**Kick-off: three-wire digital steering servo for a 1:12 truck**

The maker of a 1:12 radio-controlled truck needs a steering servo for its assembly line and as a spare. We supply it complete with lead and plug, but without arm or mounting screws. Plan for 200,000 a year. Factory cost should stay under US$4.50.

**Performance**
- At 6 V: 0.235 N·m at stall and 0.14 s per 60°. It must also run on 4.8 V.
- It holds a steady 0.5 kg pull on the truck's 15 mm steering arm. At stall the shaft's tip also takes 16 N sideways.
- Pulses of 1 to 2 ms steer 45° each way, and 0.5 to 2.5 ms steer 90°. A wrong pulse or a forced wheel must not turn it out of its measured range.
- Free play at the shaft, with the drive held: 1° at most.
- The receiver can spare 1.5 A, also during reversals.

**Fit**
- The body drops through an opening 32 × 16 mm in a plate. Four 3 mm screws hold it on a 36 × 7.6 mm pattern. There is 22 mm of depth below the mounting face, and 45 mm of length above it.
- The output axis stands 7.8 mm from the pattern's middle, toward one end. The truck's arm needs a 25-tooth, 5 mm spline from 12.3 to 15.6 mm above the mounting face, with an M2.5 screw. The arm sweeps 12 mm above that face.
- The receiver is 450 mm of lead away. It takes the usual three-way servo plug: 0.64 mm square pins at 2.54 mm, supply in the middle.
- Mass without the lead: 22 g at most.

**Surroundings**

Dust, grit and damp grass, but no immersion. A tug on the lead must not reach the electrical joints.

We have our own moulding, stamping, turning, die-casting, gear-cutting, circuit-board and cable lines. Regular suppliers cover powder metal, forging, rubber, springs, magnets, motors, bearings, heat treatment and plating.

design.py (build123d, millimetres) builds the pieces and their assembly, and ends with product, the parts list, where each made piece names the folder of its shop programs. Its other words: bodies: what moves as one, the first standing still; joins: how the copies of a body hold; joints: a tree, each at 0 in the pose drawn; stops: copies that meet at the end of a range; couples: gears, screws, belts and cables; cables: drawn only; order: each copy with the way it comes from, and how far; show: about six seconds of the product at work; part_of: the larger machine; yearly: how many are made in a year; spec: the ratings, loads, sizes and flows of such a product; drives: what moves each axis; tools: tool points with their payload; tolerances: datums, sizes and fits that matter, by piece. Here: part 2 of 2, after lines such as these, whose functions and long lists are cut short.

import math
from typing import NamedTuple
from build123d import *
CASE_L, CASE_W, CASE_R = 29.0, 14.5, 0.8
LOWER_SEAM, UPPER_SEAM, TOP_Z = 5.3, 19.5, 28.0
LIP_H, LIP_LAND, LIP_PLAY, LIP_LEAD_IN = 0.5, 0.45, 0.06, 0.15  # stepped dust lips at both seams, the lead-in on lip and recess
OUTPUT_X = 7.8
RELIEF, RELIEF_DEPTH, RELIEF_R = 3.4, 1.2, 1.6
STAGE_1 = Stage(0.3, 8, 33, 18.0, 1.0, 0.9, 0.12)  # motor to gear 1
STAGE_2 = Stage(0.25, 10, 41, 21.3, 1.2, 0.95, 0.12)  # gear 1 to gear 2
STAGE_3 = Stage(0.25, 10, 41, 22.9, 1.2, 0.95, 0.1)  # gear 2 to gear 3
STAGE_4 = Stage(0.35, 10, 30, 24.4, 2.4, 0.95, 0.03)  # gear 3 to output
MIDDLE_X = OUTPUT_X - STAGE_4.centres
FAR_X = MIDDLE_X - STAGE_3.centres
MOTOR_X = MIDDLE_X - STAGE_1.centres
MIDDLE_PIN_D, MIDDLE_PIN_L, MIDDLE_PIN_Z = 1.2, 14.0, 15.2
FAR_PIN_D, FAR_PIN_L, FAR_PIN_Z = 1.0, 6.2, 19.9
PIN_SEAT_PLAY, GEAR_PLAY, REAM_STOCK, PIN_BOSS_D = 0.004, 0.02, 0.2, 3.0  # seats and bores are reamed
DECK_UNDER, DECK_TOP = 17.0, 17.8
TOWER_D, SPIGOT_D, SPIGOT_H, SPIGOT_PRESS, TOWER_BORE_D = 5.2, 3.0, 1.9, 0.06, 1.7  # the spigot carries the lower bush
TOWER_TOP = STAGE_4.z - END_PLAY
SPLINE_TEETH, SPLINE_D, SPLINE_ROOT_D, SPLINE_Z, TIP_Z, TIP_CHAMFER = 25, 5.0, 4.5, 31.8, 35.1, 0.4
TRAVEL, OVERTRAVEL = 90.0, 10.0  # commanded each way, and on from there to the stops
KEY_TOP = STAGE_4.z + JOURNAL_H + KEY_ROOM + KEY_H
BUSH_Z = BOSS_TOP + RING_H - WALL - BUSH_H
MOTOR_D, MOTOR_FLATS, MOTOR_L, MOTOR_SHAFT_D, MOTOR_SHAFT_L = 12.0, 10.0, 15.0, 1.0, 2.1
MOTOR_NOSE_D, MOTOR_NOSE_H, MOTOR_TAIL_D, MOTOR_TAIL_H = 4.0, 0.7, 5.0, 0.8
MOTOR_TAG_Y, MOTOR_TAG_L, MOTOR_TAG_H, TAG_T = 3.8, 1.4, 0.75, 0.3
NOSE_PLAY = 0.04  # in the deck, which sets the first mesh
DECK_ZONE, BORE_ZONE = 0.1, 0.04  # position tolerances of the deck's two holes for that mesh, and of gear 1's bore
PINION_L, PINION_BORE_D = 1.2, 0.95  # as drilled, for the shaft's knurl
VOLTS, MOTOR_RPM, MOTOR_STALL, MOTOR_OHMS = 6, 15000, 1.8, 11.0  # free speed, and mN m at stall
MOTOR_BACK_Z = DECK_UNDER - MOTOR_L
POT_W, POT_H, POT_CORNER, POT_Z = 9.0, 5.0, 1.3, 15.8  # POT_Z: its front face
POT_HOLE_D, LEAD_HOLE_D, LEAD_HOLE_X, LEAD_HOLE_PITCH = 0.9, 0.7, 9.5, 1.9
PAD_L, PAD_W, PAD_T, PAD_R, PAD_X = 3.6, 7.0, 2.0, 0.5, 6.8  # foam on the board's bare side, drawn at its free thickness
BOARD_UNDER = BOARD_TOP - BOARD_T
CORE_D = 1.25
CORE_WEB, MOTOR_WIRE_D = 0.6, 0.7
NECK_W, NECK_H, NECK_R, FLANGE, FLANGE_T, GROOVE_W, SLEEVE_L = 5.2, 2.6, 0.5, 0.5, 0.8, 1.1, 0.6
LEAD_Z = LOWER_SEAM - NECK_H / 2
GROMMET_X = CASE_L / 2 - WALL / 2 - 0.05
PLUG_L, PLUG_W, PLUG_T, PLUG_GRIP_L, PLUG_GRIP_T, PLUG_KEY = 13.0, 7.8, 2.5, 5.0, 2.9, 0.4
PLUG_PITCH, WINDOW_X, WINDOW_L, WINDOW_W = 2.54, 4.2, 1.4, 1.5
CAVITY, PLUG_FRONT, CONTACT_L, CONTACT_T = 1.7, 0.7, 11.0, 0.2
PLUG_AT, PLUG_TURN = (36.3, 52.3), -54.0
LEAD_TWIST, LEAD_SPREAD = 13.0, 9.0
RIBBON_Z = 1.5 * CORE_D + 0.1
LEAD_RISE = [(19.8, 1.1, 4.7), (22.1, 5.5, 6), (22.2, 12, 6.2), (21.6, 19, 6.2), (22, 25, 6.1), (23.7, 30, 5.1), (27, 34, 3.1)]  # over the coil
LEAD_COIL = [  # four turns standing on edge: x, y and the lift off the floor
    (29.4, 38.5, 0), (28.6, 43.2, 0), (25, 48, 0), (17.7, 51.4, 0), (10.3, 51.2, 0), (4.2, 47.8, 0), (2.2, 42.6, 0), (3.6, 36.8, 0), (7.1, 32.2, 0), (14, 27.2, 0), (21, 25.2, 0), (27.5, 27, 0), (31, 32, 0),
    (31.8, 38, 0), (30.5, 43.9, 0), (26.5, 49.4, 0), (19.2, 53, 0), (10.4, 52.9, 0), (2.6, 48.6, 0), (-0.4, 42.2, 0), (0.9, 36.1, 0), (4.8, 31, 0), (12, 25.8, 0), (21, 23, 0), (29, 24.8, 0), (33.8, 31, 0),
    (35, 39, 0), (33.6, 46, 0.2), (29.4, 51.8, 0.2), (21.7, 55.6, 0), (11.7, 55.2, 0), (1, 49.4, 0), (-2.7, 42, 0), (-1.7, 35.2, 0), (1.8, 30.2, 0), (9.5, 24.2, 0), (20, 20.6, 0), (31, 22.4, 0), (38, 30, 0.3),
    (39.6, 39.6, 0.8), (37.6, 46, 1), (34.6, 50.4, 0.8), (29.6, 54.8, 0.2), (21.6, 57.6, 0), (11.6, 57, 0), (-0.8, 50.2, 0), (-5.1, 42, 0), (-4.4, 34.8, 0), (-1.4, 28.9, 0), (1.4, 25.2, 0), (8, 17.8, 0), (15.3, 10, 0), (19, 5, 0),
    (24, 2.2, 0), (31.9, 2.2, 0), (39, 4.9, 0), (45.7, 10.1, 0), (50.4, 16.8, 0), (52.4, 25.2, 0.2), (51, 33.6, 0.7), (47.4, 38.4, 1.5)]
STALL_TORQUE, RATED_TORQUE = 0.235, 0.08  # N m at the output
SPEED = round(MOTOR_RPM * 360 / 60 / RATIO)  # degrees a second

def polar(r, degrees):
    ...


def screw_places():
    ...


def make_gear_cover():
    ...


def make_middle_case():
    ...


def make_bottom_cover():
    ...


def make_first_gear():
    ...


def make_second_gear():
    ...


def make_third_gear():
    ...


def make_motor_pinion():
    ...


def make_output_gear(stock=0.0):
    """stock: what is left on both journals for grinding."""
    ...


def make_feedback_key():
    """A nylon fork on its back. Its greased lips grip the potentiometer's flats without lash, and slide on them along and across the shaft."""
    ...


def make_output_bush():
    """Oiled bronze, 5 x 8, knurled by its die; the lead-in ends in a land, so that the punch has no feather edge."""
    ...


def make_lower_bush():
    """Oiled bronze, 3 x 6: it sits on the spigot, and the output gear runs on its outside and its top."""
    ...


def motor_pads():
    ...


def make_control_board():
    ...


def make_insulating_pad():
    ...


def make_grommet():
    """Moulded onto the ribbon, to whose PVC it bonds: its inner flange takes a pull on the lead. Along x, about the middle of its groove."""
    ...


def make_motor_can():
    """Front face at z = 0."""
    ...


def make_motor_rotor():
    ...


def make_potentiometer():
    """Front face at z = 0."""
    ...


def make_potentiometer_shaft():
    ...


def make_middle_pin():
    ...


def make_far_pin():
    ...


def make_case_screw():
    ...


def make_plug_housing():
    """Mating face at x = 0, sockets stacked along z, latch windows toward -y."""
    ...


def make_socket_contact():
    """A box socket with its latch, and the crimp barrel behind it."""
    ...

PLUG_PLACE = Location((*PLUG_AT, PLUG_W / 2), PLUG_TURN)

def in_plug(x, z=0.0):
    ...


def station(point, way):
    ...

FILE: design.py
def lead_core(k):
    """One core of the ribbon from its hole in the board to its contact: k is 1 for brown, 0 for red, -1 for orange."""
    mouth, along, plug_way = (GROMMET_X + GROOVE_W / 2 + FLANGE_T + SLEEVE_L, 0, LEAD_Z), Vector(1, 0, 0), in_plug(0) - in_plug(1)
    line = Spline([mouth, *LEAD_RISE, *((x, y, RIBBON_Z + lift) for x, y, lift in LEAD_COIL), in_plug(PLUG_L)], tangents=(along, plug_way), tangent_scalars=(1, 1))
    length = line.length

    def ease(t):
        return (1 - math.cos(math.pi * min(max(t, 0), 1))) / 2

    def core(s):
        way = line % (s / length)
        left = Vector(0, 0, 1).cross(way).normalized()
        twist, pitch = math.pi / 2 * ease(s / LEAD_TWIST), CORE_D + (PLUG_PITCH - CORE_D) * ease(1 - (length - s) / LEAD_SPREAD)
        return line @ (s / length) + (left * math.cos(twist) + way.cross(left) * math.sin(twist)) * pitch * k

    spots = [*range(3, 30, 3), *range(30, int(length) - 14, 5), *(length - back for back in (12, 9, 6, 3))]
    hole, flange = Vector(LEAD_HOLE_X, k * LEAD_HOLE_PITCH, BOARD_UNDER - CORE_D / 2), Vector(GROMMET_X - GROOVE_W / 2 - FLANGE_T, k * CORE_D, LEAD_Z)
    return [station(hole, -(TangentArc(flange, hole, tangent=-along) % 1)),
            station(flange, along),
            station(core(0), along),
            *(station(core(s), (core(s + 0.2) - core(s - 0.2)).normalized()) for s in spots),
            station(in_plug(PLUG_L, k * PLUG_PITCH), plug_way),
            station(in_plug(PLUG_FRONT + CONTACT_L * 0.7, k * PLUG_PITCH), plug_way)]


def motor_wire(x, y):
    """From a tag under the motor's end cap to a pad under the board."""
    tag_y, z, along = math.copysign(MOTOR_TAG_Y, y), MOTOR_BACK_Z - MOTOR_TAG_H + MOTOR_WIRE_D / 2, (1, 0, 0)
    return [station((MOTOR_X + MOTOR_TAG_L / 2, tag_y, z), along), station((MOTOR_X + MOTOR_TAG_Y, tag_y, z), along),
            station((x, y, BOARD_UNDER - MOTOR_WIRE_D / 2), along)]


if __name__ == "__main__":
    case_screw, socket_contact = make_case_screw(), make_socket_contact()
    assembly = Compound(children=[
        Location((0, 0, 0)) * make_middle_case(),  # Middle case-1
        Location((0, 0, 0)) * make_gear_cover(),  # Gear cover-1
        Location((0, 0, 0)) * make_bottom_cover(),  # Bottom cover-1
        Location((OUTPUT_X, 0, STAGE_4.z)) * make_output_gear(),  # Output gear-1
        Location((OUTPUT_X, 0, KEY_TOP), (180, 0, 0)) * make_feedback_key(),  # Feedback key-1
        Location((OUTPUT_X, 0, BUSH_Z)) * make_output_bush(),  # Output bush-1
        Location((OUTPUT_X, 0, TOWER_TOP)) * make_lower_bush(),  # Lower bush-1
        Location((MIDDLE_X, 0, STAGE_3.z)) * make_third_gear(),  # Third gear-1
        Location((FAR_X, 0, STAGE_2.z)) * make_second_gear(),  # Second gear-1
        Location((MIDDLE_X, 0, STAGE_1.z)) * make_first_gear(),  # First gear-1
        Location((MIDDLE_X, 0, MIDDLE_PIN_Z)) * make_middle_pin(),  # Middle pin-1
        Location((FAR_X, 0, FAR_PIN_Z)) * make_far_pin(),  # Far pin-1
        Location((MOTOR_X, 0, DECK_UNDER + MOTOR_SHAFT_L - PINION_L)) * make_motor_pinion(),  # Motor pinion-1
        Location((MOTOR_X, 0, DECK_UNDER)) * make_motor_can(),  # Motor can-1
        Location((MOTOR_X, 0, DECK_UNDER)) * make_motor_rotor(),  # Motor rotor-1
        Location((OUTPUT_X, 0, POT_Z)) * make_potentiometer(),  # Potentiometer-1
        Location((OUTPUT_X, 0, POT_Z)) * make_potentiometer_shaft(),  # Potentiometer shaft-1
        Location((PAD_X, 0, BOARD_UNDER - PAD_T)) * make_insulating_pad(),  # Insulating pad-1
        Location((0, 0, BOARD_UNDER)) * make_control_board(),  # Control board-1
        Location((GROMMET_X, 0, LEAD_Z)) * make_grommet(),  # Grommet-1
        *[Location((x, y, RELIEF_DEPTH), (180, 0, 0)) * case_screw for x, y in screw_places()],  # Case screw
        PLUG_PLACE * make_plug_housing(),  # Plug housing-1
        *[PLUG_PLACE * Location((0, 0, k * PLUG_PITCH)) * socket_contact for k in (1, 0, -1)],  # Socket contact
    ])

UP, DOWN = [0, 0, 1], [0, 0, -1]
CASE_BLACK = "#2b2b2d plastic"
MOTOR = f"N20 brushed DC motor {VOLTS} V, {MOTOR_RPM} rpm, {MOTOR_STALL} mN m and {VOLTS / MOTOR_OHMS:.2f} A at stall, shaft end knurled"
POTENTIOMETER = "servo potentiometer 5 kohm 0.05 W, 9 mm, 220 degrees, board pins"
SCREWS = [f"Case screw-{n}" for n in (1, 2, 3, 4)]
CONTACTS = [f"Socket contact-{n}" for n in (1, 2, 3)]

product = {
    "name": "Three-wire digital steering servo",
    "yearly": 200000,
    "part_of": "1:12 radio-controlled truck",
    "pieces": {
        "Middle case": {"folder": "middle_case", "material": "PA6-GF30", "finish": CASE_BLACK},
        "Gear cover": {"folder": "gear_cover", "material": "PA6-GF30", "finish": CASE_BLACK},
        "Bottom cover": {"folder": "bottom_cover", "material": "PA6-GF30", "finish": CASE_BLACK},
        "Output gear": {"folder": "output_gear", "material": "alloy steel 42CrMo4", "finish": "blackened steel"},
        "Feedback key": {"folder": "feedback_key", "material": "PA6", "finish": "white plastic"},
        "Output bush": {"folder": "output_bush", "material": "sintered bronze", "finish": "bronze"},
        "Lower bush": {"folder": "lower_bush", "material": "sintered bronze", "finish": "bronze"},
        "Third gear": {"folder": "third_gear", "material": "alloy steel 42CrMo4", "finish": "steel"},
        "Second gear": {"folder": "second_gear", "material": "alloy steel 42CrMo4", "finish": "steel"},
        "First gear": {"folder": "first_gear", "material": "alloy steel 42CrMo4", "finish": "steel"},
        "Motor pinion": {"folder": "motor_pinion", "material": "brass C360", "finish": "brass"},
        "Control board": {"folder": "control_board", "material": "FR4", "finish": "green plastic"},
        "Insulating pad": {"folder": "insulating_pad", "material": "foam", "finish": "dark grey foam"},
        "Grommet": {"folder": "grommet", "material": "TPU", "finish": "black rubber"},
        "Middle pin": {"bought": "hardened and ground pin 1.2 x 14, 60 HRC, one end knurled", "material": "bearing steel 100Cr6", "finish": "steel"},
        "Far pin": {"bought": "hardened and ground pin 1 x 6.2, 60 HRC, one end knurled", "material": "bearing steel 100Cr6", "finish": "steel"},
        "Motor can": {"bought": MOTOR, "material": "steel", "finish": "zinc steel", "grams": 3.6},
        "Motor rotor": {"bought": MOTOR, "material": "steel", "finish": "steel", "grams": 1.8},
        "Potentiometer": {"bought": POTENTIOMETER, "material": "PBT-GF30", "finish": "black plastic", "grams": 0.8},
        "Potentiometer shaft": {"bought": POTENTIOMETER, "material": "brass", "finish": "brass", "grams": 0.2},
        "Case screw": {"bought": "TAPPING 1.4x23", "finish": "blackened steel"},
        "Plug housing": {"bought": "JR servo plug housing, 3 ways, 2.54 pitch", "material": "PA6", "finish": "black plastic", "grams": 0.2},
        "Socket contact": {"bought": "crimp socket contact for 0.64 square pin, 26 AWG, 3 A, gold plated", "material": "phosphor bronze", "finish": "brass", "grams": 0.07},
    },
    "bodies": {
        "case": ["Middle case-1"],
        "output": ["Output gear-1", "Feedback key-1", "Potentiometer shaft-1"],
        "third gear": ["Third gear-1"],
        "second gear": ["Second gear-1"],
        "first gear": ["First gear-1"],
        "rotor": ["Motor rotor-1", "Motor pinion-1"],
    },
    "joins": [
        ["Middle pin-1", "Middle case-1", "press"],
        ["Far pin-1", "Middle case-1", "press"],
        ["Output bush-1", "Gear cover-1", "press"],
        ["Lower bush-1", "Middle case-1", "press"],
        ["Motor pinion-1", "Motor rotor-1", "press"],
        ["Feedback key-1", "Output gear-1", "press"],  # its fork keys the potentiometer's flats and slides on them
        ["Motor can-1", "Middle case-1", "press"],  # its flats take the torque, and the bottom cover's posts stand behind it
        ["Potentiometer-1", "Middle case-1", "press"],  # between the beads; its pins in the clamped board stand behind it
        ["Control board-1", "Potentiometer-1", "solder"],
        ["Insulating pad-1", "Control board-1", "glue"],  # self-adhesive
        *[[contact, "Plug housing-1", "snap"] for contact in CONTACTS],
    ],
    "joints": [
        {"name": "steer", "type": "hinge", "on": "case", "moves": "output", "at": [OUTPUT_X, 0, BUSH_Z], "axis": UP, "range": [-TRAVEL, TRAVEL]},
        {"name": "third gear", "type": "hinge", "on": "case", "moves": "third gear", "at": [MIDDLE_X, 0, STAGE_3.top], "axis": UP},
        {"name": "second gear", "type": "hinge", "on": "case", "moves": "second gear", "at": [FAR_X, 0, STAGE_2.top], "axis": UP},
        {"name": "first gear", "type": "hinge", "on": "case", "moves": "first gear", "at": [MIDDLE_X, 0, STAGE_1.top], "axis": UP},
        {"name": "rotor", "type": "hinge", "on": "case", "moves": "rotor", "at": [MOTOR_X, 0, DECK_UNDER], "axis": UP},
    ],
    "stops": [{"joint": "steer", "at": end, "between": ["Output gear-1", "Gear cover-1"]} for end in (-TRAVEL - OVERTRAVEL, TRAVEL + OVERTRAVEL)],
    "couples": [
        {"follows": "third gear", "drive": "steer", "ratio": -STAGE_4.ratio, "between": ["Third gear-1", "Output gear-1"]},
        {"follows": "second gear", "drive": "third gear", "ratio": -STAGE_3.ratio, "between": ["Second gear-1", "Third gear-1"]},
        {"follows": "first gear", "drive": "second gear", "ratio": -STAGE_2.ratio, "between": ["First gear-1", "Second gear-1"]},
        {"follows": "rotor", "drive": "first gear", "ratio": -STAGE_1.ratio, "between": ["Motor pinion-1", "First gear-1"]},
    ],
    "drives": [{"joint": "steer", "by": ["Motor can-1", "Motor rotor-1"], "rated": RATED_TORQUE, "peak": STALL_TORQUE, "speed": SPEED, "brake": False}],
    "tools": [{"on": "Output gear-1", "at": [OUTPUT_X, 0, TIP_Z], "payload_kg": 0.5}],
    # Rails: +6V, 4.8 to 6 V, 0.55 A at stall and 1.1 A on reversing, from the truck's receiver by the red and brown cores (26 AWG) to J1;
    #   VDD, 4.2 to 5.4 V, 5 mA, through diode D1 to controller U1 and the potentiometer. Cells and their protection are the truck's.
    # Motor: bridge Q1 to Q4 (3.6 A and more, one gate line a leg: it drives both ways and short-brakes), pads M1, red and black wires (30 AWG).
    # Potentiometer: its own three pins in holes RV1; its wiper goes to the A/D input of U1.
    # Command: pulses by the orange core, J1 and R1 to U1; 1 to 2 ms steer 45 degrees each way, 0.5 and 2.5 ms 90, which is 10 short of the stops.
    "cables": [
        *[{"d": CORE_D, "finish": f"{colour} plastic", "through": lead_core(k)} for k, colour in ((1, "#8a4a38"), (0, "#c4221c"), (-1, "#ee8420"))],
        *[{"d": MOTOR_WIRE_D, "finish": f"{colour} plastic", "through": motor_wire(*pad)} for pad, colour in zip(motor_pads(), ("red", "black"))],
    ],
    "order": [
        {"put": ["Middle case-1"]},
        {"put": ["Middle pin-1", "Far pin-1"], "from": UP, "travel": 15},
        {"group": "motor", "steps": [{"put": ["Motor can-1", "Motor rotor-1"]}, {"put": ["Motor pinion-1"], "from": UP, "travel": 5}]},
        {"put": ["@motor"], "from": DOWN, "travel": 20},
        {"put": ["Potentiometer-1", "Potentiometer shaft-1"], "from": DOWN, "travel": 25},
        {"put": ["First gear-1"], "from": UP, "travel": 15},
        {"put": ["Second gear-1"], "from": UP, "travel": 12},
        {"put": ["Third gear-1"], "from": UP, "travel": 12},
        {"put": ["Lower bush-1"], "from": UP, "travel": 6},
        # The potentiometer stands at its centre, backed by the nest while the key goes onto its shaft, and the lug points to the near end.
        {"group": "output", "steps": [{"put": ["Output gear-1"]}, {"put": ["Feedback key-1"], "from": DOWN, "travel": 6}]},
        {"put": ["@output"], "from": UP, "travel": 10},
        {"group": "cover", "steps": [{"put": ["Gear cover-1"]}, {"put": ["Output bush-1"], "from": DOWN, "travel": 14}]},
        {"put": ["@cover"], "from": UP, "travel": 20},
        # The lead's stripped ends are bent through the board and soldered on the bench; its grommet comes in with it.
        # The tongues find the board's notches before the potentiometer's pins reach its holes. These pins and both ends
        # of the motor's wires are then soldered from below, and the tester stores centre and gain in U1 by the pads on that side.
        {"put": ["Control board-1"], "from": DOWN, "travel": 10},
        {"put": ["Grommet-1"], "from": DOWN, "travel": 8},
        {"put": ["Insulating pad-1"], "from": DOWN, "travel": 6},
        {"put": ["Bottom cover-1"], "from": DOWN, "travel": 10},
        {"put": SCREWS, "from": DOWN, "travel": 25},
        {"put": ["Plug housing-1"], "from": UP, "travel": 10},
        {"put": CONTACTS, "from": [*polar(1, PLUG_TURN), 0], "travel": 15},
    ],
    "show": [
        {"move": {"steer": 45}, "seconds": 0.8},
        {"move": {"steer": -45}, "seconds": 1.2},
        {"move": {"steer": TRAVEL}, "seconds": 1.4},
        {"move": {"steer": -TRAVEL}, "seconds": 1.6},
        {"move": {"steer": 0}, "seconds": 1.0},
    ],
    # The first mesh: the motor's bore is held to the middle pin's hole in the mould, and gear 1's reamed bore to its teeth in the nest.
    "tolerances": {
        "Middle case": {"datums": [[0, (LIP_LAND - CASE_W) / 2, UPPER_SEAM], [MIDDLE_X, 0, DECK_UNDER], [OUTPUT_X, 0, TOWER_TOP + SPIGOT_H / 2]],
                        "features": [{"at": [x, 0, DECK_UNDER + MOTOR_NOSE_H / 2], "d": d, "position": DECK_ZONE}
                                     for x, d in ((MOTOR_X, MOTOR_NOSE_D + NOSE_PLAY), (MIDDLE_X, MIDDLE_PIN_D))]},
        "First gear": {"features": [{"at": [0, 0, STAGE_1.face], "d": MIDDLE_PIN_D + GEAR_PLAY, "size": "H9", "position": BORE_ZONE}]},
    },
    "spec": {"grams": 17, "volts": VOLTS, "watts": round(VOLTS ** 2 / MOTOR_OHMS, 1), "mates": [["Output gear-1", "M2.5"]],
             "loads": [{"joint": "steer", "newton_metres": STALL_TORQUE},
                       {"on": "Output gear-1", "newtons": 16, "way": [0, 1, 0], "at": [OUTPUT_X, 0, TIP_Z]}]},
}
